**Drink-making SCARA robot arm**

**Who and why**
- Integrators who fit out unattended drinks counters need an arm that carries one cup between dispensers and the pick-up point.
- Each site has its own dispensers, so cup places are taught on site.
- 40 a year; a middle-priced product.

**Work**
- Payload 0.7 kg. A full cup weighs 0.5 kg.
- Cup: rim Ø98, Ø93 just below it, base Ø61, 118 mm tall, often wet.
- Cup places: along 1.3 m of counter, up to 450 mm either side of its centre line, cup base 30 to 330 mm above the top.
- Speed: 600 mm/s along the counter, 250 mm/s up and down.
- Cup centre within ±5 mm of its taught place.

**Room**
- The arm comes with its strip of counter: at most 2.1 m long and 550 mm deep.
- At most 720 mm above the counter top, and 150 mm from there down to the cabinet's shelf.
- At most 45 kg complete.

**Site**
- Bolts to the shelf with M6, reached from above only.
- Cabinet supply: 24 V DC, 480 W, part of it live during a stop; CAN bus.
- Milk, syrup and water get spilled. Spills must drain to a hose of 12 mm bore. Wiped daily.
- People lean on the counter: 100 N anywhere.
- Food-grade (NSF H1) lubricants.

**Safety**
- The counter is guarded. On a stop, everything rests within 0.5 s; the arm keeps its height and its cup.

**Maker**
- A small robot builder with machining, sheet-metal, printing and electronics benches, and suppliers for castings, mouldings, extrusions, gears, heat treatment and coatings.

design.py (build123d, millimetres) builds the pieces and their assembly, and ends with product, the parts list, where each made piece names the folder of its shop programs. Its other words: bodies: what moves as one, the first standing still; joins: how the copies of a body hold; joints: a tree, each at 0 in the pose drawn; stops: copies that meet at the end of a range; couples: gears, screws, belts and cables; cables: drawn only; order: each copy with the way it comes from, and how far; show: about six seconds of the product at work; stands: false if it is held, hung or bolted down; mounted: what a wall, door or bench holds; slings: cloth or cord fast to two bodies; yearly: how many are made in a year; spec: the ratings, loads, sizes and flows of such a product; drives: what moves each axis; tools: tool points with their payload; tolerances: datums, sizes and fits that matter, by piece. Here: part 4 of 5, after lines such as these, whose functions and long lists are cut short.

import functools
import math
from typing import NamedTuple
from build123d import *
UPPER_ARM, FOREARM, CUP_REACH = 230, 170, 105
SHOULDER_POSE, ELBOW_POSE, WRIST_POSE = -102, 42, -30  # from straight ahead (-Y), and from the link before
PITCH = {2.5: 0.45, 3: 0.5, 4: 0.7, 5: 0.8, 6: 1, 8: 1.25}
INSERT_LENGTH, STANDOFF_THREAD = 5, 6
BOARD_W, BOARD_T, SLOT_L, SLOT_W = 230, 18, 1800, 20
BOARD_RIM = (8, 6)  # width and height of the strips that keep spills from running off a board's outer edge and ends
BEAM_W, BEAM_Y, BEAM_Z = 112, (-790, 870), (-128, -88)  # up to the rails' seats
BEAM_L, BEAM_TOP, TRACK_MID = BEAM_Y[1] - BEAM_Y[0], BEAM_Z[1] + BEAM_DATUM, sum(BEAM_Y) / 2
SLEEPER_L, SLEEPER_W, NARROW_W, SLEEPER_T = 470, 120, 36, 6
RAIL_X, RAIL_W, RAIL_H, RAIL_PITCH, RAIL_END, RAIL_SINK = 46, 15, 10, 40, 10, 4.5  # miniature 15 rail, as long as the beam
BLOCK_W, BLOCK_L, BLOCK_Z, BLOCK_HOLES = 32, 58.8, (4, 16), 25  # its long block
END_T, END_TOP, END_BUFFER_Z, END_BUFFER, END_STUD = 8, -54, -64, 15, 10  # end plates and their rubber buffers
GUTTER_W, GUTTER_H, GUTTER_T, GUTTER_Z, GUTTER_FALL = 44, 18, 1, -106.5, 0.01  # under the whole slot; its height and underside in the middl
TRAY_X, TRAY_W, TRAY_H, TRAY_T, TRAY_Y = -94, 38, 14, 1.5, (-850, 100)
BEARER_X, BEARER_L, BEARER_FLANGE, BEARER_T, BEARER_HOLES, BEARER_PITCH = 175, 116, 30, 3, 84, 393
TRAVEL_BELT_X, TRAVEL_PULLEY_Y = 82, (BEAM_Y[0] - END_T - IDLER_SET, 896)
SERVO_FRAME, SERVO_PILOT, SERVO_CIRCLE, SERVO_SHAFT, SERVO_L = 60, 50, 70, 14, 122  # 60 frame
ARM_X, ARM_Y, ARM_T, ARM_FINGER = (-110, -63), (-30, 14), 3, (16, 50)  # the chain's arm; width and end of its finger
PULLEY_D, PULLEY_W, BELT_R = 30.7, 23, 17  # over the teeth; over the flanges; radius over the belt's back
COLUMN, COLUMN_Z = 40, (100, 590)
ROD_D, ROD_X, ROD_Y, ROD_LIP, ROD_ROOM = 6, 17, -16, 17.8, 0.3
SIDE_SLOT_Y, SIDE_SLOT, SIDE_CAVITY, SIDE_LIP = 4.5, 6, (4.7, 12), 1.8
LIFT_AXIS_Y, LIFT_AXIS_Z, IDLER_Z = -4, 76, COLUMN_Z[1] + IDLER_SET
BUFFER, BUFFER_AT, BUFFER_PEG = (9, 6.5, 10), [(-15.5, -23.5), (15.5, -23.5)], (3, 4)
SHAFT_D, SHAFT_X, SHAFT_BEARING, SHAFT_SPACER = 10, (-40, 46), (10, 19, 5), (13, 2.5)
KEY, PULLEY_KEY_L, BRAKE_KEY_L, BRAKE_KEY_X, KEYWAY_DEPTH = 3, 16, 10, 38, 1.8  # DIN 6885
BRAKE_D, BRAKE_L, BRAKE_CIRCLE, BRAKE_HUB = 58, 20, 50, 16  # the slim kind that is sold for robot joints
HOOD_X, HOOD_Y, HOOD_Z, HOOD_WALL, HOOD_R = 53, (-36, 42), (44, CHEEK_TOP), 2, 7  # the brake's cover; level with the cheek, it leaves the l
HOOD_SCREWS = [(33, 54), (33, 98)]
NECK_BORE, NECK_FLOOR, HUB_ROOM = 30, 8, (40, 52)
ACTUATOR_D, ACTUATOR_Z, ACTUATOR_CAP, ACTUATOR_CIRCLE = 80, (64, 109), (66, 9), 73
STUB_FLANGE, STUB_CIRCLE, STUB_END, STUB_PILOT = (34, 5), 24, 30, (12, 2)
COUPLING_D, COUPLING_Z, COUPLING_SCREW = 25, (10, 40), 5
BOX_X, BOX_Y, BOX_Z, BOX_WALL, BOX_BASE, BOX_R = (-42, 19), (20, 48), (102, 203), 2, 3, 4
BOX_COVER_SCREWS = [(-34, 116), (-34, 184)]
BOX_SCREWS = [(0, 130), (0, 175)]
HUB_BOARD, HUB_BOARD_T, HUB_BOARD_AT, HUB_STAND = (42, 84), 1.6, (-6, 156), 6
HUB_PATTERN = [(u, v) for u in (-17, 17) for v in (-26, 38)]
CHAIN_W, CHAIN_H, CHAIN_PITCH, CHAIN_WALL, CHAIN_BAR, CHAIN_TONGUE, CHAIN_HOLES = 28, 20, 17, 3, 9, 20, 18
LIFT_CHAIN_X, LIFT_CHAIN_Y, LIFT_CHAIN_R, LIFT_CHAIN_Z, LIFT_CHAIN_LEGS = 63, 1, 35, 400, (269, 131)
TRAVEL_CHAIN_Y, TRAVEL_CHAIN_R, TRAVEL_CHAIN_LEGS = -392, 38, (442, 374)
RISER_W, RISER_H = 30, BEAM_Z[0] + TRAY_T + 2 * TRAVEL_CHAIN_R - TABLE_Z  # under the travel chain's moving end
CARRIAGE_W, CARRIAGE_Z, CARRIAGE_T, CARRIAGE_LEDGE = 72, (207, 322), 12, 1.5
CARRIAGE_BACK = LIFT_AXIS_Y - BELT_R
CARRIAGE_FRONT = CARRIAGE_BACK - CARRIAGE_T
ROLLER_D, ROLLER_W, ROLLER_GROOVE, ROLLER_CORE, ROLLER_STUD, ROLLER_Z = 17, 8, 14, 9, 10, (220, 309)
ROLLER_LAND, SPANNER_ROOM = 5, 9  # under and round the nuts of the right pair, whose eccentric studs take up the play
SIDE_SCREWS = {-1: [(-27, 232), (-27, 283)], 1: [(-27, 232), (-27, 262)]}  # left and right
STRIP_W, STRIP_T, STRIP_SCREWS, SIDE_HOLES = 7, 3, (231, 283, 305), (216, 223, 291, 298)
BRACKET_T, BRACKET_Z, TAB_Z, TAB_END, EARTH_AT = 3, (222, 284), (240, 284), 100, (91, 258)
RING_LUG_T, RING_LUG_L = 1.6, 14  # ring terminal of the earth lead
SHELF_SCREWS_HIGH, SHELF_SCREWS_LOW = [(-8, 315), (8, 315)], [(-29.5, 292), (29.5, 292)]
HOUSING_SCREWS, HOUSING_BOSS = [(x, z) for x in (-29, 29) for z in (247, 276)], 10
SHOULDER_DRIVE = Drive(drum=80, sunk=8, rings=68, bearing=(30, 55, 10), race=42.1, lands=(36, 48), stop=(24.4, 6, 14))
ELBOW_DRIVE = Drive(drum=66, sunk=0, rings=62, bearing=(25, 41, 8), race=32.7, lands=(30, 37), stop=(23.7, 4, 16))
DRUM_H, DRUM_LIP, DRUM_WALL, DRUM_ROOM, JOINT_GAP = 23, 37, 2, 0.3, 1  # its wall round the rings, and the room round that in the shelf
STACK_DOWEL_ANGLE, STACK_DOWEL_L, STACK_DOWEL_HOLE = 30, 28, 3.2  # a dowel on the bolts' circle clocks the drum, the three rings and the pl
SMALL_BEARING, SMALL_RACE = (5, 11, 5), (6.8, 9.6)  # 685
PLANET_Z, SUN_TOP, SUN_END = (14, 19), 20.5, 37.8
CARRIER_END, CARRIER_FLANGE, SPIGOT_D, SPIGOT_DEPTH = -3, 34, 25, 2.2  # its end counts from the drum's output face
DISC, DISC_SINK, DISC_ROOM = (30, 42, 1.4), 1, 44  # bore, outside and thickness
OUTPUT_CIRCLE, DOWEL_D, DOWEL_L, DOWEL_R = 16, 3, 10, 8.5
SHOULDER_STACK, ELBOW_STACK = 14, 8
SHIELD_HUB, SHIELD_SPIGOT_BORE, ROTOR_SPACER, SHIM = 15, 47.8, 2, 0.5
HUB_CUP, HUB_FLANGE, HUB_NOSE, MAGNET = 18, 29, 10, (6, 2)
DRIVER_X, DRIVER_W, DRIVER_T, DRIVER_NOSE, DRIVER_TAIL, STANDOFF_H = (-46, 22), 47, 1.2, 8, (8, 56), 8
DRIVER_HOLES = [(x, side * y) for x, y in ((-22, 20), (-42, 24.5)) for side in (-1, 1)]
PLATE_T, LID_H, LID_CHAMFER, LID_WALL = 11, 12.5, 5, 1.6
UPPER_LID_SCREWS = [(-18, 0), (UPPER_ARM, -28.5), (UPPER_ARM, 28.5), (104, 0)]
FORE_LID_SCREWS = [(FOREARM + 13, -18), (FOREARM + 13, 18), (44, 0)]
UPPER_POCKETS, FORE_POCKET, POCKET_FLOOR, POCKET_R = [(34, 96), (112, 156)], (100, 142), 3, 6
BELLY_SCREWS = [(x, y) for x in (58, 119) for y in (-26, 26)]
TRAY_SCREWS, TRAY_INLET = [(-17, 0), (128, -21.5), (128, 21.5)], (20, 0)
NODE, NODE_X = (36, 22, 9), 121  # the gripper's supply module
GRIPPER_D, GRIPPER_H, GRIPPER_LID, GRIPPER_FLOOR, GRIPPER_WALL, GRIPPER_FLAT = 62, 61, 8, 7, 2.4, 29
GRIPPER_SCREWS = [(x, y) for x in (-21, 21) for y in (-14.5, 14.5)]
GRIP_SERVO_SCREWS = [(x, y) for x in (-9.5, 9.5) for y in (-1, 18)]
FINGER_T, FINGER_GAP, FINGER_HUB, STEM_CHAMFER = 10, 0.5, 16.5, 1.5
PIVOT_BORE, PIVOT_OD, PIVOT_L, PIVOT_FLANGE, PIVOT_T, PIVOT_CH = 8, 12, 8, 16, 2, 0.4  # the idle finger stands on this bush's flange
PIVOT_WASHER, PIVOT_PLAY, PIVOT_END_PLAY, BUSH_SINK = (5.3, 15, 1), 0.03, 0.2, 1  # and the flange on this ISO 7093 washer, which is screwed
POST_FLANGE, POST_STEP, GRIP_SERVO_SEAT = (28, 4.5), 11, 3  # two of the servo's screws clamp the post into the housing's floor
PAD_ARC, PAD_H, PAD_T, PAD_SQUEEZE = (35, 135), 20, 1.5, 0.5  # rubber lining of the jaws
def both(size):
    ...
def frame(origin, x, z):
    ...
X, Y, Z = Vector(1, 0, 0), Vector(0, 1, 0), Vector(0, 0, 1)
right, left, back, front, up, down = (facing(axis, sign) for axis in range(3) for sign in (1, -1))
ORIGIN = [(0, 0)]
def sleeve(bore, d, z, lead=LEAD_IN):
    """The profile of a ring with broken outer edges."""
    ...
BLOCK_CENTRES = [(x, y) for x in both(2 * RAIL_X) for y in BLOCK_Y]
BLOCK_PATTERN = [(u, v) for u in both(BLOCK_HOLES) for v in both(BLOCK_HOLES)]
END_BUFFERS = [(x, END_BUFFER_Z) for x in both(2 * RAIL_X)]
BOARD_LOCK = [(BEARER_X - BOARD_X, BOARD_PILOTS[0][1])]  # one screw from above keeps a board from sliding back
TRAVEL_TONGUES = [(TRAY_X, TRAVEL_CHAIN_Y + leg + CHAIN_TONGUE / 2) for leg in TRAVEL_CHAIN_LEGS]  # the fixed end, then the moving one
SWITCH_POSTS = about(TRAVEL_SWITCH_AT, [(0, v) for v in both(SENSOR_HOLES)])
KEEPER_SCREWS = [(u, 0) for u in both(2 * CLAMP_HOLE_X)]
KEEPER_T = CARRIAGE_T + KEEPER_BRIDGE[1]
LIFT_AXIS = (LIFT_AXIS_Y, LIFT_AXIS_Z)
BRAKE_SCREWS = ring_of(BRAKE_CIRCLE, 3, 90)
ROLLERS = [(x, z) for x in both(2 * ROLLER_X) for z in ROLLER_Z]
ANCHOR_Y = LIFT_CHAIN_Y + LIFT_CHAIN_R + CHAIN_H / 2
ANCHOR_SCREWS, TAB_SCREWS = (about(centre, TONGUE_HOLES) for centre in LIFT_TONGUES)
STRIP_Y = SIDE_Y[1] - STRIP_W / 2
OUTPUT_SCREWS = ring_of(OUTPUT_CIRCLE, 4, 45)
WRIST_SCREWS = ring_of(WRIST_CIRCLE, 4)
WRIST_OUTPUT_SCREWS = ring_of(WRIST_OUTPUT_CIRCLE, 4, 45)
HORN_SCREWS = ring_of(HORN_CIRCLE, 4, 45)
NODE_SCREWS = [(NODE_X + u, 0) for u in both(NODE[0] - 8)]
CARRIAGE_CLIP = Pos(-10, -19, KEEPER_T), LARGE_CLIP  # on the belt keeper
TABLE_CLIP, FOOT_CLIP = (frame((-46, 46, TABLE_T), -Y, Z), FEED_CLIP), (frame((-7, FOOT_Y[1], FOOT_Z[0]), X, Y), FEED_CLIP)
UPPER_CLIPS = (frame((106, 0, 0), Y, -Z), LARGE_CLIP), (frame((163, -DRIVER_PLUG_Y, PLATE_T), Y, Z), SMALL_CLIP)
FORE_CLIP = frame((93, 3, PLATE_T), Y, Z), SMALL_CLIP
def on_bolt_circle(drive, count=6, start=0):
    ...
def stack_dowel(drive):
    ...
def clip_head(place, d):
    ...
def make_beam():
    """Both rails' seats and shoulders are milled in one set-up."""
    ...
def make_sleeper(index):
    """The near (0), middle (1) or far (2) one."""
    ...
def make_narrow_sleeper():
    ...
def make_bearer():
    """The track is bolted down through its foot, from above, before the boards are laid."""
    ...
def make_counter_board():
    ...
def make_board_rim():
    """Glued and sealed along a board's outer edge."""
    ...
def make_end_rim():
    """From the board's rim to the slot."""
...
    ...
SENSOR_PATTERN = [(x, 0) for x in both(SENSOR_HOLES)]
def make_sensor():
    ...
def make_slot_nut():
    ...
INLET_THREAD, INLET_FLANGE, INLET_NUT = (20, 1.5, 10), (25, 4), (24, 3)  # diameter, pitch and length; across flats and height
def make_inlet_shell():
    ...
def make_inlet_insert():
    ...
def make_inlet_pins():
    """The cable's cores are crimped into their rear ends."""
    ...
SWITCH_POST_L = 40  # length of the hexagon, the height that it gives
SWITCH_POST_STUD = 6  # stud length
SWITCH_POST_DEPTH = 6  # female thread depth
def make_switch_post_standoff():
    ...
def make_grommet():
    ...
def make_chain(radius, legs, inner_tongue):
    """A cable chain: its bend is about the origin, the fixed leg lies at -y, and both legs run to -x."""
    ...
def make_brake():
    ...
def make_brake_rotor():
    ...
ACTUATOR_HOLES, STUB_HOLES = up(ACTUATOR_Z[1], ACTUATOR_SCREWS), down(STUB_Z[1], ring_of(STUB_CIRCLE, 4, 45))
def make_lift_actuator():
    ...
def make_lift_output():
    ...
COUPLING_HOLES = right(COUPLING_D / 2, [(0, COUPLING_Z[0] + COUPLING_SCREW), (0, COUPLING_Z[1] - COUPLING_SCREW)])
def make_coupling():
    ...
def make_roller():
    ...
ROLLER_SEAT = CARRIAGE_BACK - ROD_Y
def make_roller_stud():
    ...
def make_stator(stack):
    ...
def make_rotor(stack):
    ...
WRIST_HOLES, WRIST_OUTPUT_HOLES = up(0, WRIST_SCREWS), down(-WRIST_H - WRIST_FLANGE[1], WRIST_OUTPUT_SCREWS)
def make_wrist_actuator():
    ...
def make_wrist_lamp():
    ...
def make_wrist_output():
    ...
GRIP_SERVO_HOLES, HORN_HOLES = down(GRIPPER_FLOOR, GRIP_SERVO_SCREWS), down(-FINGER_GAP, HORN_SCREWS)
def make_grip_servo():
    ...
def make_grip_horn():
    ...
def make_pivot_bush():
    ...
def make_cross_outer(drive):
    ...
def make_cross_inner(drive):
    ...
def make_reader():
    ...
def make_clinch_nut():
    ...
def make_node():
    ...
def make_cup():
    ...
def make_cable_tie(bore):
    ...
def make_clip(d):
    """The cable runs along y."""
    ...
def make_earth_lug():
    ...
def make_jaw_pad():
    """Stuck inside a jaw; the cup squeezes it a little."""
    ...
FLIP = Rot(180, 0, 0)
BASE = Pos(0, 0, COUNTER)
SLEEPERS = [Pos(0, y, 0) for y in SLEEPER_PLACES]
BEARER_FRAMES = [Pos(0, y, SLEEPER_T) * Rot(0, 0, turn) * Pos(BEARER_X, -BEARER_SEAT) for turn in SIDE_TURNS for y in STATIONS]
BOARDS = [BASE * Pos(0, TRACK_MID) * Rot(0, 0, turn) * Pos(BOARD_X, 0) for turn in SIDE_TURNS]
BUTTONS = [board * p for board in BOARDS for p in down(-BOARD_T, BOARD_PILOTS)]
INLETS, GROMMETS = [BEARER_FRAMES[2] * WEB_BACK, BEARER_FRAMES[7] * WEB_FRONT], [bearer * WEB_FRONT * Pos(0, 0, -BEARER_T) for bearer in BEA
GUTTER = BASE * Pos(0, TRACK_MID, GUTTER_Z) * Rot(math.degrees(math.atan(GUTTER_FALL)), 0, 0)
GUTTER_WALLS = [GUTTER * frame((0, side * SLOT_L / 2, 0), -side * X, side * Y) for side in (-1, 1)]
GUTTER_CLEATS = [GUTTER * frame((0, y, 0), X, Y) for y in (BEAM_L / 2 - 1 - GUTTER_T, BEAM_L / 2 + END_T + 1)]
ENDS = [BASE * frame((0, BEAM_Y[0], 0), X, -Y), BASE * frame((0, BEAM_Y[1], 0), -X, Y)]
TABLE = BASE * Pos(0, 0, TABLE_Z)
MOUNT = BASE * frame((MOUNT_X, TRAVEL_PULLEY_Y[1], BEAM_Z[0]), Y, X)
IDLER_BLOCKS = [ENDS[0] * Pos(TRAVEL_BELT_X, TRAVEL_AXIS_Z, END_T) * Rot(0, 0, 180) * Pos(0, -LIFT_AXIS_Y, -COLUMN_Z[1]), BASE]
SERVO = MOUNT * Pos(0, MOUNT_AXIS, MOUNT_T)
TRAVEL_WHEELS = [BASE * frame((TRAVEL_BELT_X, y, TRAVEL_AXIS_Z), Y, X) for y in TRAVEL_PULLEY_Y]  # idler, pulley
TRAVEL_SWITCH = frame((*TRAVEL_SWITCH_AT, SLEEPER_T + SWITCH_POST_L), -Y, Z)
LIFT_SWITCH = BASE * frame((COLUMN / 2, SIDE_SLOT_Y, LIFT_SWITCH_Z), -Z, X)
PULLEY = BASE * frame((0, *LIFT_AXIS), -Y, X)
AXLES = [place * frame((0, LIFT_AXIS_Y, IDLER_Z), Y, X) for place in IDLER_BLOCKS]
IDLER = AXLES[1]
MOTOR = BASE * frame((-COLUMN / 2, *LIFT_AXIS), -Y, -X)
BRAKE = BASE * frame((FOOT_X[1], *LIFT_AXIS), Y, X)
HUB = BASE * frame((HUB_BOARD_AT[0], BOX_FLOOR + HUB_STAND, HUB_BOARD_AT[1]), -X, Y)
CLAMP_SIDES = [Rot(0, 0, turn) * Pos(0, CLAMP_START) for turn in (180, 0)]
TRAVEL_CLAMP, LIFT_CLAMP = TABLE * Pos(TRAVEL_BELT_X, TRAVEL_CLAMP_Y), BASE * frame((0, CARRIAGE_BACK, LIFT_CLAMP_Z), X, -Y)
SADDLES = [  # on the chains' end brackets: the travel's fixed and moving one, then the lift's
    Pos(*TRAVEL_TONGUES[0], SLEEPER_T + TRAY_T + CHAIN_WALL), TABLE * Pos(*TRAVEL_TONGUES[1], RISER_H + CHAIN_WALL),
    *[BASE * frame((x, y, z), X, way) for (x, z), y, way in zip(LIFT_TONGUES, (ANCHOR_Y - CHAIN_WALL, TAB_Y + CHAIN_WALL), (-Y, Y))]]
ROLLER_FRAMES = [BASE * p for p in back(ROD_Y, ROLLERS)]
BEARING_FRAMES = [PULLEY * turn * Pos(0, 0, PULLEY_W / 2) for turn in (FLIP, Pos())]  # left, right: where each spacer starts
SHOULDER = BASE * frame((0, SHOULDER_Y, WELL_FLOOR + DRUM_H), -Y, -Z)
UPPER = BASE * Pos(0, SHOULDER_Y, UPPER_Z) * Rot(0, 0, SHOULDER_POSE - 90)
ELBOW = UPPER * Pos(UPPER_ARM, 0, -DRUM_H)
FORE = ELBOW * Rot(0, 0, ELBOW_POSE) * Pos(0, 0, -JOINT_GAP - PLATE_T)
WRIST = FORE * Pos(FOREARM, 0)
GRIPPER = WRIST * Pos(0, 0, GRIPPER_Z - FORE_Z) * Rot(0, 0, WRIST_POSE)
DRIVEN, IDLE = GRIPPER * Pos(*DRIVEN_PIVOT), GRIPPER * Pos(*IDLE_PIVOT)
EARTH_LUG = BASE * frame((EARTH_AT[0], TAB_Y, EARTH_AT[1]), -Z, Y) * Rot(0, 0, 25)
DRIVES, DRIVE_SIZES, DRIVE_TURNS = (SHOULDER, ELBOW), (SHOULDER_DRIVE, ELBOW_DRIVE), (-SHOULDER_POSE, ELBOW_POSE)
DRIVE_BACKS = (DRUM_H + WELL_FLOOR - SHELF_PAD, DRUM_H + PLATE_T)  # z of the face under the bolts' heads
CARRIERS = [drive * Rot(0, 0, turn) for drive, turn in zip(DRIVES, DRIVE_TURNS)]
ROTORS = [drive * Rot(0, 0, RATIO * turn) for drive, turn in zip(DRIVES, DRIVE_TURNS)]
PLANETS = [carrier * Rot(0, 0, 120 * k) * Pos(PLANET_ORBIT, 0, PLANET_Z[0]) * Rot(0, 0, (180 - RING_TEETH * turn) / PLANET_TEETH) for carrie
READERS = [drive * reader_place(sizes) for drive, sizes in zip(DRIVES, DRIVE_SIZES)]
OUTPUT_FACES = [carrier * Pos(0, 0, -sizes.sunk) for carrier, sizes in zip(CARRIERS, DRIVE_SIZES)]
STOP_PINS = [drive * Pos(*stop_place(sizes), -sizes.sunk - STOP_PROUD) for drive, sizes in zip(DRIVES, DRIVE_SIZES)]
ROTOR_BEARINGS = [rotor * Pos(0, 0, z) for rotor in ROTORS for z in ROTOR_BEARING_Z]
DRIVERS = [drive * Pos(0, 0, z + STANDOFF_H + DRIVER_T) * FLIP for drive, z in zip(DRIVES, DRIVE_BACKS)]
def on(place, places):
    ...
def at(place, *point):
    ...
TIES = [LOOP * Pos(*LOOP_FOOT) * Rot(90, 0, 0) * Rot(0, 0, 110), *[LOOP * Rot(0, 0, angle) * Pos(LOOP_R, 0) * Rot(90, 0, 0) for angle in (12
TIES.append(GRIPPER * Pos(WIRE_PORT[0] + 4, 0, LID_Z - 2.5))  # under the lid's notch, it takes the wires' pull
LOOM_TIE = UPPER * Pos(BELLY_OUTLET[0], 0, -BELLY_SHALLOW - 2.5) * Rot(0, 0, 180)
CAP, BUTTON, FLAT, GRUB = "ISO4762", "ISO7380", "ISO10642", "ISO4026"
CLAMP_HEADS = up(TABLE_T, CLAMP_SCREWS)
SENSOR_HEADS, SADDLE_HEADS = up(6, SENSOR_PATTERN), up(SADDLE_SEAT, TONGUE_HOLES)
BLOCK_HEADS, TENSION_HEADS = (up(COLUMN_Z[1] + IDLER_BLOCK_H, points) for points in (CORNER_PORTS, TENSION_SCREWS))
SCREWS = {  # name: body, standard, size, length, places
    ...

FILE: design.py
    "Lift tension screw, thread lock": ("column", CAP, 4, 30, on(BASE, TENSION_HEADS)),
    "Brake screw": ("column", CAP, 3, 25, on(BRAKE, up(BRAKE_L - 3.5, BRAKE_SCREWS))),
    "Brake cover screw": ("column", CAP, 3, 25, on(BASE, right(HOOD_X - 4, HOOD_SCREWS))),
    "Anchor screw": ("column", BUTTON, 3, 16, on(SADDLES[2], SADDLE_HEADS)),
    "Neck screw": ("column", CAP, 4, 14, on(MOTOR, up(NECK_FLOOR, NECK_SCREWS))),
    "Actuator screw": ("column", CAP, 3, 50, on(MOTOR, ACTUATOR_HOLES)),
    "Box screw": ("column", BUTTON, 4, 8, on(BASE, back(BOX_FLOOR, BOX_SCREWS))),
    "Box cover screw": ("column", BUTTON, 3, 8, on(BASE, front(BOX_Y[0], BOX_COVER_SCREWS))),
    "Hub board screw": ("column", BUTTON, 3, 6, on(HUB, up(HUB_BOARD_T, HUB_PATTERN))),
    "Lift switch screw": ("column", CAP, 3, 12, on(LIFT_SWITCH, SENSOR_HEADS)),
    "Stub screw, thread lock": ("lift pulley", CAP, 3, 10, on(MOTOR * Pos(0, 0, -STUB_FLANGE[1]), STUB_HOLES)),
    "Coupling screw, thread lock": ("lift pulley", GRUB, 4, 8, on(MOTOR, COUPLING_HOLES)),
    "Lift clamp screw": ("carriage", CAP, 4, 12, on(LIFT_CLAMP, CLAMP_HEADS)),
    "Keeper screw": ("carriage", CAP, 4, 10, on(LIFT_CLAMP, up(KEEPER_T, KEEPER_SCREWS))),

    "Shelf screw": ("carriage", CAP, 5, 16, on(BASE, back(CARRIAGE_BACK - 5.5, SHELF_SCREWS_HIGH))),
    "Lug screw": ("carriage", CAP, 5, 20, on(BASE, back(CARRIAGE_BACK, SHELF_SCREWS_LOW))),
    "Housing screw": ("carriage", CAP, 3, 18, on(BASE, back(CARRIAGE_BACK, HOUSING_SCREWS))),
    "Side screw": ("carriage", CAP, 3, 12, on(BASE, left(-BRACKET_X, SIDE_SCREWS[-1]) + right(BRACKET_X + BRACKET_T, SIDE_SCREWS[1]))),
    "Strip screw": ("carriage", BUTTON, 2.5, 5, [p for face, x in ((left, -BRACKET_X), (right, BRACKET_X)) for p in on(BASE, face(x, [(STRIP_Y, z) for z in STRIP_SCREWS]))]),
    "Tab screw": ("carriage", BUTTON, 3, 14, on(SADDLES[3], SADDLE_HEADS)),
    "Earth screw": ("carriage", BUTTON, 4, 8, on(BASE, front(TAB_Y - BRACKET_T, [EARTH_AT]))),
    "Carriage clip screw": ("carriage", BUTTON, 4, 8, [LIFT_CLAMP * clip_head(*CARRIAGE_CLIP)]),
    "Shoulder bolt": ("carriage", CAP, 3, 35, on(SHOULDER, up(DRIVE_BACKS[0], on_bolt_circle(SHOULDER_DRIVE)))),
    "Shoulder board screw": ("carriage", BUTTON, 2.5, 5, on(DRIVERS[0], down(0, DRIVER_HOLES))),
    "Shoulder output screw, thread lock": ("upper arm", CAP, 4, 16, on(UPPER, up(PLATE_T, OUTPUT_SCREWS))),
    "Elbow bolt": ("upper arm", CAP, 3, 30, on(ELBOW, up(DRIVE_BACKS[1], on_bolt_circle(ELBOW_DRIVE)))),
    "Elbow board screw": ("upper arm", BUTTON, 2.5, 5, on(DRIVERS[1], down(0, DRIVER_HOLES))),
    "Upper clip screw": ("upper arm", BUTTON, 4, 8, [UPPER * clip_head(*clip) for clip in UPPER_CLIPS]),
    "Upper cover screw": ("upper arm", BUTTON, 3, 10, on(UPPER, up(PLATE_T + LID_SEAT, UPPER_LID_SCREWS))),
    "Upper belly screw": ("upper arm", CAP, 3, 12, on(UPPER, down(-LID_SEAT, BELLY_SCREWS))),
    "Elbow output screw, thread lock": ("forearm", CAP, 4, 16, on(FORE, down(0, OUTPUT_SCREWS))),
    "Wrist screw": ("forearm", CAP, 3, 12, on(WRIST, up(PLATE_T - 4, WRIST_SCREWS))),
    "Node screw": ("forearm", BUTTON, 3, 5, on(FORE, up(POCKET_FLOOR + 2, NODE_SCREWS))),
    "Fore clip screw": ("forearm", BUTTON, 4, 8, [FORE * clip_head(*FORE_CLIP)]),
    "Fore cover screw": ("forearm", BUTTON, 3, 10, on(FORE, up(PLATE_T + LID_SEAT, FORE_LID_SCREWS))),
    "Fore belly screw": ("forearm", CAP, 3, 12, on(FORE, down(-LID_SEAT, TRAY_SCREWS))),
    "Lid screw, thread lock": ("gripper", CAP, 3, 10, on(GRIPPER, down(LID_Z + 3, WRIST_OUTPUT_SCREWS))),
    "Gripper screw": ("gripper", CAP, 3, 16, on(GRIPPER, down(SCREW_SEAT, GRIPPER_SCREWS))),
    "Grip servo screw": ("gripper", CAP, 2.5, 8, on(GRIPPER, down(GRIP_SERVO_SEAT, GRIP_SERVO_SCREWS))),
    "Pivot screw, thread lock": ("gripper", CAP, 5, 10, on(IDLE, down(JOURNAL_Z[0] - PIVOT_WASHER[2], ORIGIN))),
    "Horn screw, thread lock": ("driven finger", CAP, 2.5, 12, on(DRIVEN, down(3 - FINGER_GAP - FINGER_T, HORN_SCREWS))),
}
INSERTS = {  # name: body, size, places, the piece that they are set in
    "Anchor insert": ("column", 3, on(BASE, front(ANCHOR_Y, ANCHOR_SCREWS)), "Brake cover-1"),
    "Actuator insert": ("column", 3, on(MOTOR, up(ACTUATOR_Z[0], ACTUATOR_SCREWS)), "Motor housing-1"),
    "Board insert": ("column", 3, on(HUB, up(0, HUB_PATTERN)), "Box base-1"),
    "Box insert": ("column", 3, on(BASE, front(BOX_FLOOR, BOX_COVER_SCREWS)), "Box cover-1"),
    "Housing insert": ("carriage", 3, on(BASE, back(CARRIAGE_FRONT, HOUSING_SCREWS)), "Shoulder housing-1"),
    "Lid insert": ("gripper", 3, on(GRIPPER, up(GRIPPER_H, GRIPPER_SCREWS)), "Gripper lid-1"),
}


def screws(name):
    return [place * make_screw(*SCREWS[name][1:4]) for place in SCREWS[name][4]]


def inserts(name):
    size = INSERTS[name][1]
    return [place * make_ring(size, size + 1, (-INSERT_LENGTH, 0)) for place in INSERTS[name][2]]


if __name__ == "__main__":
    bearer, board, end_buffer, clamp = make_bearer(), make_counter_board(), make_end_buffer(), make_belt_clamp()
    idler_block, idler_axle, switch_post = make_idler_block(), make_idler_axle(), make_switch_post_standoff()
    rail, rail_block, idler, idler_core, sensor = make_rail(), make_rail_block(), make_idler(), make_idler_core(), make_sensor()
    inlet_shell, inlet_insert, inlet_pins, slot_nut = make_inlet_shell(), make_inlet_insert(), make_inlet_pins(), make_slot_nut()
    inlet_nut = make_nut(INLET_NUT[0], INLET_THREAD[0], INLET_NUT[1])
    rod, bumper, spacer = make_turned(sleeve(0, ROD_D, COLUMN_Z)), make_bumper(), make_shaft_spacer()
    shaft_outer, shaft_inner = make_ring(13.4, SHAFT_BEARING[1], (0, SHAFT_BEARING[2])), make_ring(SHAFT_D, 12.9, (0, SHAFT_BEARING[2]))
    roller, roller_stud, cable_clamp = make_roller(), make_roller_stud(), make_cable_clamp()
    small_outer, small_inner = make_ring(7.3, SMALL_BEARING[1], (0, SMALL_BEARING[2])), make_ring(SMALL_BEARING[0], 6.9, (0, SMALL_BEARING[2]))
    planet, sun, narrow_sleeper, button = make_planet(), make_sun_shaft(), make_narrow_sleeper(), make_board_button()
    outer_spacer, inner_spacer = make_rotor_spacer(OUTER_SPACER), make_rotor_spacer(INNER_SPACER)
    encoder_disc, reader, long_dowel = make_ring(*DISC[:2], (0, DISC[2])), make_reader(), make_pin(DOWEL_D, STACK_DOWEL_L)
    grommet, clinch_nut, gutter_end = make_grommet(), make_clinch_nut(), make_gutter_end()
    board_rim, end_rim = make_board_rim(), make_end_rim()
    shim, magnet = make_ring(SMALL_BEARING[0], 7, (0, SHIM)), make_ring(0, MAGNET[0], (0, MAGNET[1]))
    dowel, standoff, tie, jaw_pad = make_pin(DOWEL_D, DOWEL_L), make_standoff(), make_cable_tie(4.4), make_jaw_pad()
    assembly = Compound(children=[
        SLEEPERS[0] * make_sleeper(0),  # Near sleeper-1
        SLEEPERS[1] * make_sleeper(1),  # Middle sleeper-1
        SLEEPERS[2] * make_sleeper(2),  # Far sleeper-1
        *[place * narrow_sleeper for place in SLEEPERS[3:]],  # Narrow sleeper
        BASE * make_beam(),  # Beam-1
        *[place * bearer for place in BEARER_FRAMES],  # Bearer
        *[place * board for place in BOARDS],  # Counter board
        *[place * Pos((BOARD_W - BOARD_RIM[0]) / 2, 0) * board_rim for place in BOARDS],  # Board rim
        *[place * Pos(-BOARD_RIM[0] / 2, y) * end_rim for place in BOARDS for y in both(SLOT_L - BOARD_RIM[0])],  # End rim
        *[place * button for place in BUTTONS],  # Board button
        *[place * p * clinch_nut for place in BOARDS for p in down(-BOARD_T - BEARER_T, BOARD_LOCK)],  # Board lock nut
        *[BASE * Pos(x, TRACK_MID, BEAM_Z[1]) * rail for x in both(2 * RAIL_X)],  # Rail
        *[BASE * Pos(x, y, BEAM_Z[1]) * rail_block for x, y in BLOCK_CENTRES],  # Rail block
        GUTTER * make_gutter(),  # Gutter-1
        GUTTER_WALLS[0] * make_gutter_outlet(),  # Gutter outlet-1
        GUTTER_WALLS[0] * Pos(0, SPOUT_Z, GUTTER_T) * make_gutter_spout(),  # Gutter spout-1
        *[place * gutter_end for place in (GUTTER_WALLS[1], *GUTTER_CLEATS)],  # Gutter end
        Pos(TRAY_X, 0, SLEEPER_T) * make_chain_tray(),  # Chain tray-1
        ENDS[0] * make_idler_plate(),  # Idler plate-1
        ENDS[1] * make_end_plate(),  # End plate-1
        *[place * Pos(*p) * FLIP * end_buffer for place in ENDS for p in END_BUFFERS],  # End buffer
        *[place * inlet_shell for place in INLETS],  # Inlet socket
        *[place * inlet_insert for place in INLETS],  # Inlet insert
        *[place * inlet_pins for place in INLETS],  # Inlet pins
        *[place * Pos(0, 0, -BEARER_T) * FLIP * inlet_nut for place in INLETS],  # Inlet nut
        *[place * grommet for place in GROMMETS],  # Grommet
        MOUNT * make_servo_mount(),  # Servo mount-1
        *[place * idler_block for place in IDLER_BLOCKS],  # Idler block
        *[place * idler_axle for place in AXLES],  # Idler axle
        SERVO * make_servo(),  # Travel servo-1
        SERVO * make_servo_shaft(),  # Travel servo shaft-1
        TRAVEL_WHEELS[1] * make_travel_pulley(),  # Travel pulley-1
        *[place * idler for place in (TRAVEL_WHEELS[0], IDLER)],  # Idler pulley
        *[place * idler_core for place in (TRAVEL_WHEELS[0], IDLER)],  # Idler bearing
        TRAVEL_WHEELS[0] * make_belt(TRAVEL_PULLEY_Y[1] - TRAVEL_PULLEY_Y[0]),  # Travel belt-1
        TABLE * frame((TRAY_X, TRAVEL_CHAIN_Y, RISER_H + CHAIN_H / 2 - TRAVEL_CHAIN_R), -Y, -X) * make_chain(TRAVEL_CHAIN_R, TRAVEL_CHAIN_LEGS, True),  # Travel chain-1
        *[place * sensor for place in (TRAVEL_SWITCH, LIFT_SWITCH)],  # Home switch
        *[Pos(*p, SLEEPER_T) * switch_post for p in SWITCH_POSTS],  # Switch standoff
        TABLE * make_travel_plate(),  # Travel plate-1
        TABLE * Pos(0, 0, -ARM_T) * make_chain_arm(),  # Chain arm-1
        TABLE * Pos(*TRAVEL_TONGUES[1]) * make_chain_riser(),  # Chain riser-1
        *[place * cable_clamp for place in SADDLES],  # Cable clamp
        *[place * side * clamp for place in (TRAVEL_CLAMP, LIFT_CLAMP) for side in CLAMP_SIDES],  # Belt clamp
        LIFT_CLAMP * make_belt_keeper(),  # Belt keeper-1
        BASE * make_foot(),  # Foot-1
        BASE * make_column(),  # Column-1
        *[BASE * Pos(x, ROD_Y) * rod for x in both(2 * ROD_X)],  # Guide rod
        BASE * make_drive_block(),  # Drive block-1
        *[place * bumper for z, turn in zip(COLUMN_Z, (Pos(), FLIP)) for place in [BASE * Pos(*p, z) * turn for p in BUFFER_AT]],  # Bumper
        PULLEY * make_pulley_shaft(),  # Pulley shaft-1
        PULLEY * make_lift_pulley(),  # Lift pulley-1
        PULLEY * make_key(PULLEY_KEY_L),  # Pulley key-1
        PULLEY * Pos(0, 0, BRAKE_KEY_X) * make_key(BRAKE_KEY_L),  # Brake key-1
        *[place * spacer for place in BEARING_FRAMES],  # Shaft spacer
        *[place * Pos(0, 0, SHAFT_SPACER[1]) * shaft_outer for place in BEARING_FRAMES],  # Shaft bearing outer
        *[place * Pos(0, 0, SHAFT_SPACER[1]) * shaft_inner for place in BEARING_FRAMES],  # Shaft bearing inner
        BASE * frame((0, *LIFT_AXIS), Z, X) * make_belt(IDLER_Z - LIFT_AXIS_Z),  # Lift belt-1
        BRAKE * make_brake(),  # Brake-1
        BRAKE * Rot(0, 0, 180) * make_brake_rotor(),  # Brake rotor-1
        BASE * make_brake_cover(),  # Brake cover-1
        MOTOR * make_motor_housing(),  # Motor housing-1
        MOTOR * make_lift_actuator(),  # Lift actuator-1
        MOTOR * make_lift_output(),  # Lift actuator output-1
        MOTOR * make_stub_shaft(),  # Stub shaft-1
        MOTOR * make_coupling(),  # Coupling-1
        BASE * make_box_base(),  # Box base-1
        BASE * make_box_cover(),  # Box cover-1
        HUB * make_hub_board(),  # Hub board-1
        *[LIFT_SWITCH * Pos(*p, -SIDE_LIP) * slot_nut for p in SENSOR_PATTERN],  # Slot nut
        BASE * frame((LIFT_CHAIN_X, LIFT_CHAIN_Y, LIFT_CHAIN_Z), Z, X) * make_chain(LIFT_CHAIN_R, LIFT_CHAIN_LEGS, False),  # Lift chain-1
        BASE * make_carriage_plate(),  # Carriage plate-1
        *[place * roller for place in ROLLER_FRAMES[:2]],  # Track roller
        *[place * roller_stud for place in ROLLER_FRAMES[:2]],  # Roller stud
        *[place * roller for place in ROLLER_FRAMES[2:]],  # Setting roller
        *[place * roller_stud for place in ROLLER_FRAMES[2:]],  # Eccentric stud
        *[place * make_nut(8, 5, 4.7) for place in on(BASE, front(CARRIAGE_BACK - ROLLER_LAND, ROLLERS[2:]))],  # Roller nut
        BASE * make_roller_cover(-1),  # Left roller cover-1
        BASE * make_roller_cover(1),  # Right roller cover-1
        BASE * frame((-CARRIAGE_W / 2, STRIP_Y, 0), Y, X) * make_cover_strip(),  # Cover strip-1
        BASE * frame((CARRIAGE_W / 2 - STRIP_T, STRIP_Y, 0), Y, X) * make_home_flag(),  # Home flag-1
        BASE * make_chain_bracket(),  # Chain bracket-1
        BASE * make_shelf(),  # Shelf-1
        BASE * make_shoulder_housing(),  # Shoulder housing-1
        SHOULDER * make_shoulder_drum(),  # Shoulder drum-1
        ELBOW * make_elbow_drum(),  # Elbow drum-1
        SHOULDER * make_cross_outer(SHOULDER_DRIVE),  # Shoulder output bearing outer-1
        SHOULDER * make_cross_inner(SHOULDER_DRIVE),  # Shoulder output bearing inner-1
        SHOULDER * make_clamp_ring(SHOULDER_DRIVE),  # Shoulder clamp ring-1
        SHOULDER * make_ring_gear(SHOULDER_DRIVE),  # Shoulder ring gear-1
        SHOULDER * make_end_shield(SHOULDER_DRIVE),  # Shoulder end shield-1
        CARRIERS[0] * make_carrier(SHOULDER_DRIVE),  # Shoulder planet carrier-1
        CARRIERS[0] * make_collar(SHOULDER_DRIVE),  # Shoulder collar-1
        ELBOW * make_cross_outer(ELBOW_DRIVE),  # Output bearing outer-1
        ELBOW * make_cross_inner(ELBOW_DRIVE),  # Output bearing inner-1
        ELBOW * make_clamp_ring(ELBOW_DRIVE),  # Clamp ring-1
        ELBOW * make_ring_gear(ELBOW_DRIVE),  # Ring gear-1
        ELBOW * make_end_shield(ELBOW_DRIVE),  # End shield-1
        CARRIERS[1] * make_carrier(ELBOW_DRIVE),  # Planet carrier-1
        CARRIERS[1] * make_collar(ELBOW_DRIVE),  # Collar-1
        *[place * Pos(0, 0, -JOINT_GAP - DISC_SINK) * encoder_disc for place in OUTPUT_FACES],  # Output encoder magnet
        *[place * reader for place in READERS],  # Output encoder
        *[place * Pos(*stack_dowel(sizes)[0]) * long_dowel for place, sizes in zip(DRIVES, DRIVE_SIZES)],  # Stack dowel
        *[place * Pos(DOWEL_R, 0, CARRIER_END + 5.5 - DOWEL_L) * dowel for place in OUTPUT_FACES],  # Output dowel
        STOP_PINS[0] * make_pin(*SHOULDER_DRIVE.stop[1:]),  # Shoulder stop pin-1
        STOP_PINS[1] * make_pin(*ELBOW_DRIVE.stop[1:]),  # Elbow stop pin-1
        *[place * planet for place in PLANETS],  # Planet gear
        *[place * small_outer for place in PLANETS],  # Planet bearing outer
        *[place * small_inner for place in PLANETS],  # Planet bearing inner
        *[place * sun for place in ROTORS],  # Sun shaft
        *[place * small_outer for place in ROTOR_BEARINGS],  # Rotor bearing outer
        *[place * small_inner for place in ROTOR_BEARINGS],  # Rotor bearing inner
        *[place * Pos(0, 0, SUN_TOP + SMALL_BEARING[2]) * outer_spacer for place in DRIVES],  # Rotor spacer
        *[place * Pos(0, 0, SUN_TOP + SMALL_BEARING[2]) * inner_spacer for place in ROTORS],  # Inner spacer
        *[place * Pos(0, 0, z) * shim for place in ROTORS for z in (SUN_TOP - SHIM, SHIELD_TOP)],  # Shim
        ROTORS[0] * make_rotor_hub(SHOULDER_STACK),  # Shoulder rotor hub-1
        ROTORS[1] * make_rotor_hub(ELBOW_STACK),  # Elbow rotor hub-1
        ROTORS[0] * make_rotor(SHOULDER_STACK),  # Shoulder rotor-1
        ROTORS[1] * make_rotor(ELBOW_STACK),  # Elbow rotor-1
        SHOULDER * make_stator(SHOULDER_STACK),  # Shoulder stator-1
        ELBOW * make_stator(ELBOW_STACK),  # Elbow stator-1
        *[place * Pos(0, 0, hub_top(stack) - MAGNET[1]) * magnet for place, stack in zip(ROTORS, (SHOULDER_STACK, ELBOW_STACK))],  # Encoder magnet
        *[place * Pos(*p, z) * standoff for place, z in zip(DRIVES, DRIVE_BACKS) for p in DRIVER_HOLES],  # Standoff
        DRIVERS[0] * make_shoulder_driver_board(),  # Shoulder driver board-1
        DRIVERS[1] * make_driver_board(),  # Driver board-1
        UPPER * make_upper_arm(),  # Upper arm-1
        UPPER * Pos(0, 0, PLATE_T) * make_upper_cover(),  # Upper cover-1
        UPPER * make_upper_belly(),  # Upper belly-1
        FORE * make_forearm(),  # Forearm-1
        FORE * Pos(0, 0, PLATE_T) * make_fore_cover(),  # Fore cover-1
        FORE * make_fore_belly(),  # Fore belly-1
        FORE * Pos(NODE_X, 0, POCKET_FLOOR) * make_node(),  # Gripper node-1
        WRIST * make_wrist_actuator(),  # Wrist actuator-1
        WRIST * make_wrist_lamp(),  # Wrist lamp-1
        WRIST * Rot(0, 0, WRIST_POSE) * make_wrist_output(),  # Wrist actuator output-1
        GRIPPER * make_gripper_lid(),  # Gripper lid-1
        GRIPPER * make_gripper_housing(),  # Gripper housing-1
        GRIPPER * make_grip_servo(),  # Grip servo-1
        DRIVEN * make_grip_horn(),  # Grip servo horn-1
        DRIVEN * make_driven_finger(),  # Driven finger-1
        IDLE * make_idle_finger(),  # Idle finger-1
        IDLE * Pos(0, 0, BUSH_Z + PIVOT_T) * FLIP * make_pivot_bush(),  # Pivot bush-1
        IDLE * make_pivot_post(),  # Pivot post-1
        IDLE * Pos(0, 0, JOURNAL_Z[0]) * make_ring(*PIVOT_WASHER[:2], (-PIVOT_WASHER[2], 0)),  # Pivot washer-1
        GRIPPER * Pos(CUP_REACH, 0) * make_cup(),  # Cup-1
        *[GRIPPER * Pos(CUP_REACH, 0) * Rot(0, 0, 180 - side * sum(PAD_ARC) / 2) * jaw_pad for side in (-1, 1)],  # Jaw pad
        *[place * tie for place in TIES],  # Cable tie
        LOOM_TIE * make_cable_tie(8.4),  # Loom tie-1
        *[body * place * make_clip(d) for body, (place, d) in ((LIFT_CLAMP, CARRIAGE_CLIP), (UPPER, UPPER_CLIPS[0]))],  # Large cable clip
        *[body * place * make_clip(d) for body, (place, d) in ((UPPER, UPPER_CLIPS[1]), (FORE, FORE_CLIP))],  # Small cable clip
        *[body * place * make_clip(d) for body, (place, d) in ((TABLE, TABLE_CLIP), (BASE, FOOT_CLIP))],  # Feed clip
        EARTH_LUG * make_earth_lug(),  # Earth lug-1
        EARTH_LUG * Pos(0, 0, RING_LUG_T) * make_nut(7, 4, 3.2),  # Earth nut-1
        *screws("Beam screw"),  # Beam screw
        *screws("Mount screw"),  # Mount screw
        *screws("Bearer screw"),  # Bearer screw
        *screws("Board screw"),  # Board screw
        *screws("Board lock screw"),  # Board lock screw
        *screws("Rail screw"),  # Rail screw
        *screws("End screw"),  # End screw
        *screws("Servo screw"),  # Servo screw
        *screws("Idler screw"),  # Idler screw
        *screws("Travel tension screw, thread lock"),  # Travel tension screw, thread lock
        *screws("Tray screw"),  # Tray screw
        *screws("Chain root screw"),  # Chain root screw
        *screws("Travel switch screw"),  # Travel switch screw
        *screws("Pulley screw, thread lock"),  # Pulley screw, thread lock
        *screws("Block screw"),  # Block screw
        *screws("Foot screw"),  # Foot screw
        *screws("Travel clamp screw"),  # Travel clamp screw
        *screws("Arm screw"),  # Arm screw
        *screws("Chain end screw"),  # Chain end screw
        *screws("Feed clip screw"),  # Feed clip screw
        *screws("Core screw"),  # Core screw
        *screws("Column bolt"),  # Column bolt
        *screws("Flange screw"),  # Flange screw
        *screws("Cheek screw"),  # Cheek screw
        *screws("Top screw"),  # Top screw
        *screws("Lift tension screw, thread lock"),  # Lift tension screw, thread lock
        *screws("Brake screw"),  # Brake screw
        *screws("Brake cover screw"),  # Brake cover screw
        *screws("Anchor screw"),  # Anchor screw
        *screws("Neck screw"),  # Neck screw
        *screws("Actuator screw"),  # Actuator screw
        *screws("Box screw"),  # Box screw
        *screws("Box cover screw"),  # Box cover screw
        *screws("Hub board screw"),  # Hub board screw
        *screws("Lift switch screw"),  # Lift switch screw
        *screws("Stub screw, thread lock"),  # Stub screw, thread lock
        *screws("Coupling screw, thread lock"),  # Coupling screw, thread lock

        *screws("Lift clamp screw"),  # Lift clamp screw
        *screws("Keeper screw"),  # Keeper screw
        *screws("Shelf screw"),  # Shelf screw
        *screws("Lug screw"),  # Lug screw
        *screws("Housing screw"),  # Housing screw
        *screws("Side screw"),  # Side screw
        *screws("Strip screw"),  # Strip screw
        *screws("Tab screw"),  # Tab screw
        *screws("Earth screw"),  # Earth screw
        *screws("Carriage clip screw"),  # Carriage clip screw
        *screws("Shoulder bolt"),  # Shoulder bolt
        *screws("Shoulder board screw"),  # Shoulder board screw
        *screws("Shoulder output screw, thread lock"),  # Shoulder output screw, thread lock
        *screws("Elbow bolt"),  # Elbow bolt
        *screws("Elbow board screw"),  # Elbow board screw
        *screws("Upper clip screw"),  # Upper clip screw
        *screws("Upper cover screw"),  # Upper cover screw
        *screws("Upper belly screw"),  # Upper belly screw
        *screws("Elbow output screw, thread lock"),  # Elbow output screw, thread lock
        *screws("Wrist screw"),  # Wrist screw
        *screws("Node screw"),  # Node screw
        *screws("Fore clip screw"),  # Fore clip screw
        *screws("Fore cover screw"),  # Fore cover screw
        *screws("Fore belly screw"),  # Fore belly screw
        *screws("Lid screw, thread lock"),  # Lid screw, thread lock
        *screws("Gripper screw"),  # Gripper screw
        *screws("Grip servo screw"),  # Grip servo screw
        *screws("Pivot screw, thread lock"),  # Pivot screw, thread lock
        *screws("Horn screw, thread lock"),  # Horn screw, thread lock
        *inserts("Anchor insert"),  # Anchor insert
        *inserts("Actuator insert"),  # Actuator insert
        *inserts("Board insert"),  # Board insert
        *inserts("Box insert"),  # Box insert
        *inserts("Housing insert"),  # Housing insert
        *inserts("Lid insert"),  # Lid insert
    ])


# ---- The product
def copies(name, *numbers):
    return [f"{name}-{k}" for k in numbers]


def every(name):
    places = SCREWS[name][4] if name in SCREWS else INSERTS[name][2]
    return copies(name, *range(1, len(places) + 1))


def ones(*names):
    return [f"{name}-1" for name in names]


def sized(k, *names):
    """The copies, in joint drive k, of pieces that the shoulder has in a size of its own."""
    return ones(*[name if k else f"Shoulder {name.lower()}" for name in names])


def made(name, material, finish, **more):
    return {name: {"folder": name.lower().replace(" ", "_"), "material": material, "finish": finish, **more}}


def bought(name, sold_as, material, finish, grams, **more):
    return {name: {"bought": sold_as, "material": material, "finish": finish, "grams": grams, **more}}


def threads(places, size, depth, male=False, pitch=None):
    return [{"male": male, "d": size, "pitch": pitch or PITCH[size], "from": list(p.position), "to": list(at(p, 0, 0, -depth))} for p in places]


ALU, HARD_ALU, STEEL, PRINTED, NYLON = "aluminium 6061-T6", "aluminium 7075-T6", "bearing steel", "PETG", "PA12"
BLACK, BLUE, ORANGE, ANODISED = "#262628 plastic", "#56b0d6 plastic", "#f09a24 plastic", "#1c1c1e anodised"
RAIL_UNIT = "profile rail and carriage miniature 15, long, stainless, 1660 long, 6.37 kN"
SERVO_UNIT = "servo motor 60 frame, 24 V 200 W, with driver, dynamic brake, absolute encoder and planetary gearbox 5:1, 3 N m"
IDLER_UNIT = "idler pulley HTD 5M, 20 teeth, 20 mm belt, flanges, on two ball bearings, bore 8"
BRAKE_UNIT = "spring-applied brake 1.8 N m, 24 V 7 W, bore 10, 58 x 20, flange"
LIFT_UNIT = "brushless actuator 80 x 54, 24 V, planetary gearbox 8:1, 6 N m, with driver and absolute encoder"
WRIST_UNIT = "brushless actuator 54 x 43, 24 V, planetary gearbox 10:1, 1.5 N m, with driver and absolute encoder"
GRIP_UNIT = "brushless bus servo 45 x 25 x 35, 12 V, 2 N m rated, 6 at stall, steel gears, output on two ball bearings, with magnetic encoder"
ROLLER_UNIT, SETTING_UNIT = (f"track roller SG15, 17 x 8, for rod 6, static 0.88 kN, with {kind} stud M5" for kind in ("centred", "eccentric"))
STUD_THREAD = threads(up(ROLLER_SEAT, ORIGIN), 5, ROLLER_STUD, True)
CROSS_UNIT = "crossed roller bearing 25 x 41 x 8, sealed, static 3.83 kN, 63 N m"
LARGE_CROSS_UNIT = "crossed roller bearing 30 x 55 x 10, sealed, static 8.36 kN, 176 N m"
SHOULDER_UNIT = "frameless torque motor 50 x 14, bore 26, 0.42 N m at 4.4 A, run on 24 V"
ELBOW_UNIT = "frameless torque motor 50 x 8, bore 26, 0.25 N m at 3.4 A, run on 24 V"
INLET_UNIT = "circular connector M23 power, panel socket, front mount M20x1.5, 4 power and 4 signal pins, 600 V, 28 A"

PIECES = (
    made("Near sleeper", ALU, "aluminium") | made("Middle sleeper", ALU, "aluminium") | made("Far sleeper", ALU, "aluminium")
    | made("Beam", "aluminium 6063-T6", "aluminium") | made("Column", "aluminium 6063-T6", "aluminium", set=True)
    | made("Bearer", "aluminium 5052-H32", "aluminium") | made("Chain tray", "aluminium 5052-H32", "aluminium")
    | made("Counter board", "plywood", "maple") | made("Gutter", "stainless steel 304", "stainless steel")
    | made("Board rim", "aluminium 6063-T6", "aluminium") | made("End rim", "aluminium 6063-T6", "aluminium")
    | made("End plate", ALU, "aluminium") | made("Servo mount", ALU, "aluminium") | made("Idler plate", ALU, "aluminium")
    | made("Travel plate", ALU, "aluminium") | made("Chain arm", "stainless steel 304", "stainless steel") | made("Belt clamp", ALU, "aluminium")
    | made("Foot", ALU, "aluminium") | made("Drive block", ALU, ANODISED) | made("Idler block", ALU, ANODISED) | made("Idler axle", "stainless steel 303", "stainless steel")
    | made("Pulley shaft", "stainless steel 303", "stainless steel") | made("Stub shaft", "stainless steel 303", "stainless steel") | made("Shaft spacer", ALU, "aluminium")
    | made("Motor housing", NYLON, BLACK) | made("Brake cover", NYLON, BLACK)
    | made("Box base", NYLON, BLUE) | made("Box cover", NYLON, BLUE) | made("Hub board", "FR4", "green")
    | made("Carriage plate", ALU, ANODISED) | made("Left roller cover", PRINTED, BLACK) | made("Right roller cover", PRINTED, BLACK)
    | made("Cover strip", "stainless steel 430", "stainless steel") | made("Chain bracket", "aluminium 5052-H32", "#3a4048 paint")
    | made("Shelf", ALU, "aluminium") | made("Shoulder housing", NYLON, BLACK)
    | made("Shoulder drum", ALU, ANODISED) | made("Elbow drum", ALU, ANODISED) | made("Clamp ring", HARD_ALU, "aluminium")
    | made("Ring gear", "alloy steel 42CrMo4", "steel") | made("Planet gear", "case-hardening steel 16MnCr5", "steel") | made("Sun shaft", "case-hardening steel 16MnCr5", "steel")
    | made("Planet carrier", HARD_ALU, "aluminium") | made("Collar", HARD_ALU, "aluminium") | made("End shield", ALU, "aluminium")
    | made("Rotor spacer", "stainless steel 303", "stainless steel") | made("Shoulder rotor hub", HARD_ALU, "aluminium") | made("Elbow rotor hub", HARD_ALU, "aluminium") | made("Driver board", "FR4", "green")
    | made("Upper arm", ALU, "aluminium") | made("Upper cover", NYLON, BLUE) | made("Upper belly", NYLON, BLACK)
    | made("Forearm", ALU, "aluminium") | made("Fore cover", NYLON, BLUE) | made("Fore belly", NYLON, BLACK)
    | made("Gripper lid", NYLON, BLACK) | made("Gripper housing", NYLON, BLACK) | made("Driven finger", NYLON, ORANGE) | made("Idle finger", NYLON, ORANGE)
    | made("Narrow sleeper", ALU, "aluminium") | made("Board button", ALU, "aluminium") | made("Belt keeper", ALU, "aluminium") | made("Shoulder driver board", "FR4", "green")
    | made("Shoulder clamp ring", HARD_ALU, "aluminium") | made("Shoulder ring gear", "alloy steel 42CrMo4", "steel") | made("Shoulder end shield", ALU, "aluminium")
    | made("Shoulder planet carrier", HARD_ALU, "aluminium") | made("Shoulder collar", HARD_ALU, "aluminium") | made("Inner spacer", "stainless steel 303", "stainless steel")
    | made("Home flag", "stainless steel 430", "stainless steel") | made("Pivot post", "stainless steel 303", "stainless steel")
    | made("Cable clamp", NYLON, BLACK) | made("Chain riser", ALU, "aluminium")
    | made("Gutter end", "stainless steel 304", "stainless steel") | made("Gutter outlet", "stainless steel 304", "stainless steel") | made("Gutter spout", "stainless steel 304", "stainless steel")
    | bought("Rail", RAIL_UNIT, "stainless steel 420", "ground steel", 1760)
    | bought("Rail block", RAIL_UNIT, "stainless steel 420", "ground steel", 92, threads=threads(up(BLOCK_Z[1], BLOCK_PATTERN), 3, 4))
    | bought("End buffer", "rubber buffer 15 x 15, stud M4 x 10", "rubber", "black rubber", 6, threads=threads(up(0, ORIGIN), 4, END_STUD, True))
    | bought("Inlet socket", INLET_UNIT, "brass, nickel plated", "nickel", 47, threads=threads(up(0, ORIGIN), INLET_THREAD[0], INLET_THREAD[2], True, INLET_THREAD[1]))
    | bought("Inlet insert", INLET_UNIT, "PBT-GF30 V0", BLACK, 6) | bought("Inlet pins", INLET_UNIT, "brass, gold plated", "brass", 4.5)
    | bought("Inlet nut", "hex lock nut M20x1.5, 24 across flats, 3 high", "brass", "nickel", 5.3, threads=threads(down(0, ORIGIN), INLET_THREAD[0], INLET_NUT[1], False, INLET_THREAD[1]))
    | bought("Grommet", "cable grommet for a 20 hole in 3 mm sheet, bore 8", "rubber", "black rubber", 2)
    | bought("Travel servo", SERVO_UNIT, "aluminium", ANODISED, 1500, threads=threads(SERVO_HOLES, 5, 10))
    | bought("Travel servo shaft", SERVO_UNIT, "steel", "steel", 70)
    | bought("Travel pulley", "timing pulley HTD 5M, 20 teeth, 20 mm belt, bore 14, flanges, keyway and set screw", "aluminium 6061", "aluminium", 28,
             threads=threads(PULLEY_HOLE, 4, (PULLEY_D - SERVO_SHAFT) / 2))
    | bought("Lift pulley", "timing pulley HTD 5M, 20 teeth, 20 mm belt, bore 10, flanges and keyway", "aluminium 6061", "aluminium", 36)
    | bought("Idler pulley", IDLER_UNIT, "aluminium 6061", "aluminium", 31) | bought("Idler bearing", IDLER_UNIT, STEEL, "steel", 14)
    | bought("Travel belt", "timing belt HTD 5M, 20 wide, open, steel cords, 3525 long", "rubber", "black rubber", 280, flexible=True)
    | bought("Lift belt", "timing belt HTD 5M, 20 wide, open, steel cords, 1165 long", "rubber", "black rubber", 90, flexible=True)
    | bought("Travel chain", "cable chain 15 x 22, radius 38, 55 links, with end brackets", "PA6", BLACK, 240, flexible=True)
    | bought("Lift chain", "cable chain 15 x 22, radius 35, 30 links, with end brackets", "PA6", BLACK, 135, flexible=True)
    | bought("Home switch", "inductive proximity switch 26 x 14 x 12, 24 V, NPN, 4 mm", "PBT", BLACK, 12)
    | bought("Slot nut", "T-slot nut for profile, slot 6, M3, steel", "steel", "zinc steel", 3, threads=threads(up(0, ORIGIN), 3, 3.5))
    | bought("Guide rod", "hardened and ground shaft 6 h6 x 490, stainless", "stainless steel 420", "chrome", 108)
    | bought("Bumper", "push-in bumper 9 x 6.5 x 10, polyurethane", "TPU", "#f08030 plastic", 1)
    | bought("Shaft bearing outer", "BEARING 6800", STEEL, "steel", 3.5) | bought("Shaft bearing inner", "BEARING 6800", STEEL, "steel", 2)
    | bought("Pulley key", "parallel key DIN 6885, 3 x 3 x 16, stainless", "stainless steel 304", "steel", 1.1)
    | bought("Brake key", "parallel key DIN 6885, 3 x 3 x 10, stainless", "stainless steel 304", "steel", 0.7)
    | bought("Brake", BRAKE_UNIT, "mild steel S235", "zinc steel", 280) | bought("Brake rotor", BRAKE_UNIT, "steel", "black linings", 20)
    | bought("Lift actuator", LIFT_UNIT, "aluminium", ANODISED, 470)
    | bought("Lift actuator output", LIFT_UNIT, "steel", "steel", 50, threads=threads(STUB_HOLES, 3, 7))
    | bought("Coupling", "jaw coupling 25 x 30, bores 10, set screws, 8 N m", "aluminium", "aluminium", 32, threads=threads(COUPLING_HOLES, 4, (COUPLING_D - SHAFT_D) / 2))
    | bought("Track roller", ROLLER_UNIT, STEEL, "steel", 7) | bought("Roller stud", ROLLER_UNIT, STEEL, "steel", 6, threads=STUD_THREAD)
    | bought("Setting roller", SETTING_UNIT, STEEL, "steel", 7) | bought("Eccentric stud", SETTING_UNIT, STEEL, "steel", 6, threads=STUD_THREAD)
    | bought("Output bearing outer", CROSS_UNIT, STEEL, "ground steel", 29) | bought("Output bearing inner", CROSS_UNIT, STEEL, "ground steel", 21)
    | bought("Shoulder output bearing outer", LARGE_CROSS_UNIT, STEEL, "ground steel", 70.7) | bought("Shoulder output bearing inner", LARGE_CROSS_UNIT, STEEL, "ground steel", 49.3)
    | bought("Planet bearing outer", "BEARING 685", STEEL, "steel", 1.2) | bought("Planet bearing inner", "BEARING 685", STEEL, "steel", 0.7)
    | bought("Rotor bearing outer", "BEARING 685", STEEL, "steel", 1.2) | bought("Rotor bearing inner", "BEARING 685", STEEL, "steel", 0.7)
    | bought("Shim", "shim ring DIN 988 5 x 7 x 0.5", "steel", "steel", 0.1)
    | bought("Shoulder stator", SHOULDER_UNIT, "laminated silicon steel", "copper", 113) | bought("Shoulder rotor", SHOULDER_UNIT, "steel ring with neodymium magnets", "nickel", 39)
    | bought("Elbow stator", ELBOW_UNIT, "laminated silicon steel", "copper", 80) | bought("Elbow rotor", ELBOW_UNIT, "steel ring with neodymium magnets", "nickel", 22)
    | bought("Encoder magnet", "encoder magnet 6 x 2, magnetised across", "neodymium", "nickel", 0.4)
    | bought("Output encoder magnet", "nonius magnet disc 42 x 30 x 1.4, axial, 32 and 31 pole pairs, on a stainless back, matched to its reader", "stainless steel 430", "black", 6)
    | bought("Output encoder", "absolute magnetic off-axis encoder 11 x 10 x 1.8, for a 42 nonius disc at 0.1 to 0.6 mm, 16 bit, SSI, 3.3 V, potted, with lead and JST SH plug", "FR4", "green", 0.5)
    | bought("Standoff", "male-female hexagon standoff M2.5 x 8 + 6, 5 across flats, brass", "brass", "nickel", 1,
             threads=threads(up(0, ORIGIN), 2.5, STANDOFF_THREAD, True) + threads(up(STANDOFF_H, ORIGIN), 2.5, STANDOFF_THREAD))
    | bought("Switch standoff", "male-female hexagon standoff M3 x 40 + 6, 5.5 across flats, brass", "brass", "brass", 8.91,
             threads=threads(up(-0.75, ORIGIN), 3, SWITCH_POST_STUD - 0.75, True) + threads(up(SWITCH_POST_L, ORIGIN), 3, SWITCH_POST_DEPTH))
    | bought("Gripper node", "CAN servo node with step-down converter 24 V to 12 V, 3 A", "FR4", "green", 12)
    | bought("Wrist actuator", WRIST_UNIT, "aluminium", "#141416 paint", 225, threads=threads(WRIST_HOLES, 3, 6.5))
    | bought("Wrist lamp", WRIST_UNIT, "PC", "#40e060 plastic", 0.1)
    | bought("Wrist actuator output", WRIST_UNIT, "steel", "steel", 25, threads=threads(WRIST_OUTPUT_HOLES, 3, 6.5))
    | bought("Grip servo", GRIP_UNIT, "aluminium", ANODISED, 70, threads=threads(GRIP_SERVO_HOLES, 2.5, 5.5))
    | bought("Grip servo horn", GRIP_UNIT, "aluminium", "aluminium", 6, threads=threads(HORN_HOLES, 2.5, 6.5))
    | bought("Pivot bush", "flanged sintered bush 8 x 12 x 8, flange 16 x 2", "sintered bronze SINT-A50, oil-soaked", "bronze, brass-coloured", 4.48)
    | bought("Pivot washer", "large washer ISO7093 M5, 15 x 1, stainless", "stainless steel 304", "stainless steel", 1.2)
    | bought("Cup", "drinking cup 16 oz, rim 98", "PET", "#e6e8ec plastic", 14, prop=True)
    | bought("Cable tie", "cable tie 2.5 wide, black nylon", "PA6", BLACK, 0.2) | bought("Loom tie", "cable tie 2.5 wide, black nylon", "PA6", BLACK, 0.2)
    | bought("Shoulder stop pin", "hardened dowel pin 6 m6 x 14, steel, ISO 8734", "hardened steel, 60 HRC", "ground steel", 3.1)
    | bought("Elbow stop pin", "hardened dowel pin 4 m6 x 16, steel, ISO 8734", "hardened steel, 60 HRC", "ground steel", 1.6)
    | bought("Stack dowel", "hardened dowel pin 3 m6 x 28, steel, ISO 8734", "hardened steel, 60 HRC", "ground steel", 1.5)
    | bought("Feed clip", "nylon P-clip 6 mm, 10 wide, M4, black", "PA6", BLACK, 0.7)
    | bought("Large cable clip", "nylon P-clip 10 mm, 10 wide, M4, black", "PA6", BLACK, 0.9) | bought("Small cable clip", "nylon P-clip 8 mm, 10 wide, M4, black", "PA6", BLACK, 0.8)
    | bought("Earth lug", "bare ring terminal 2.5 mm2, M4", "copper, tinned", "tin", 1.2)
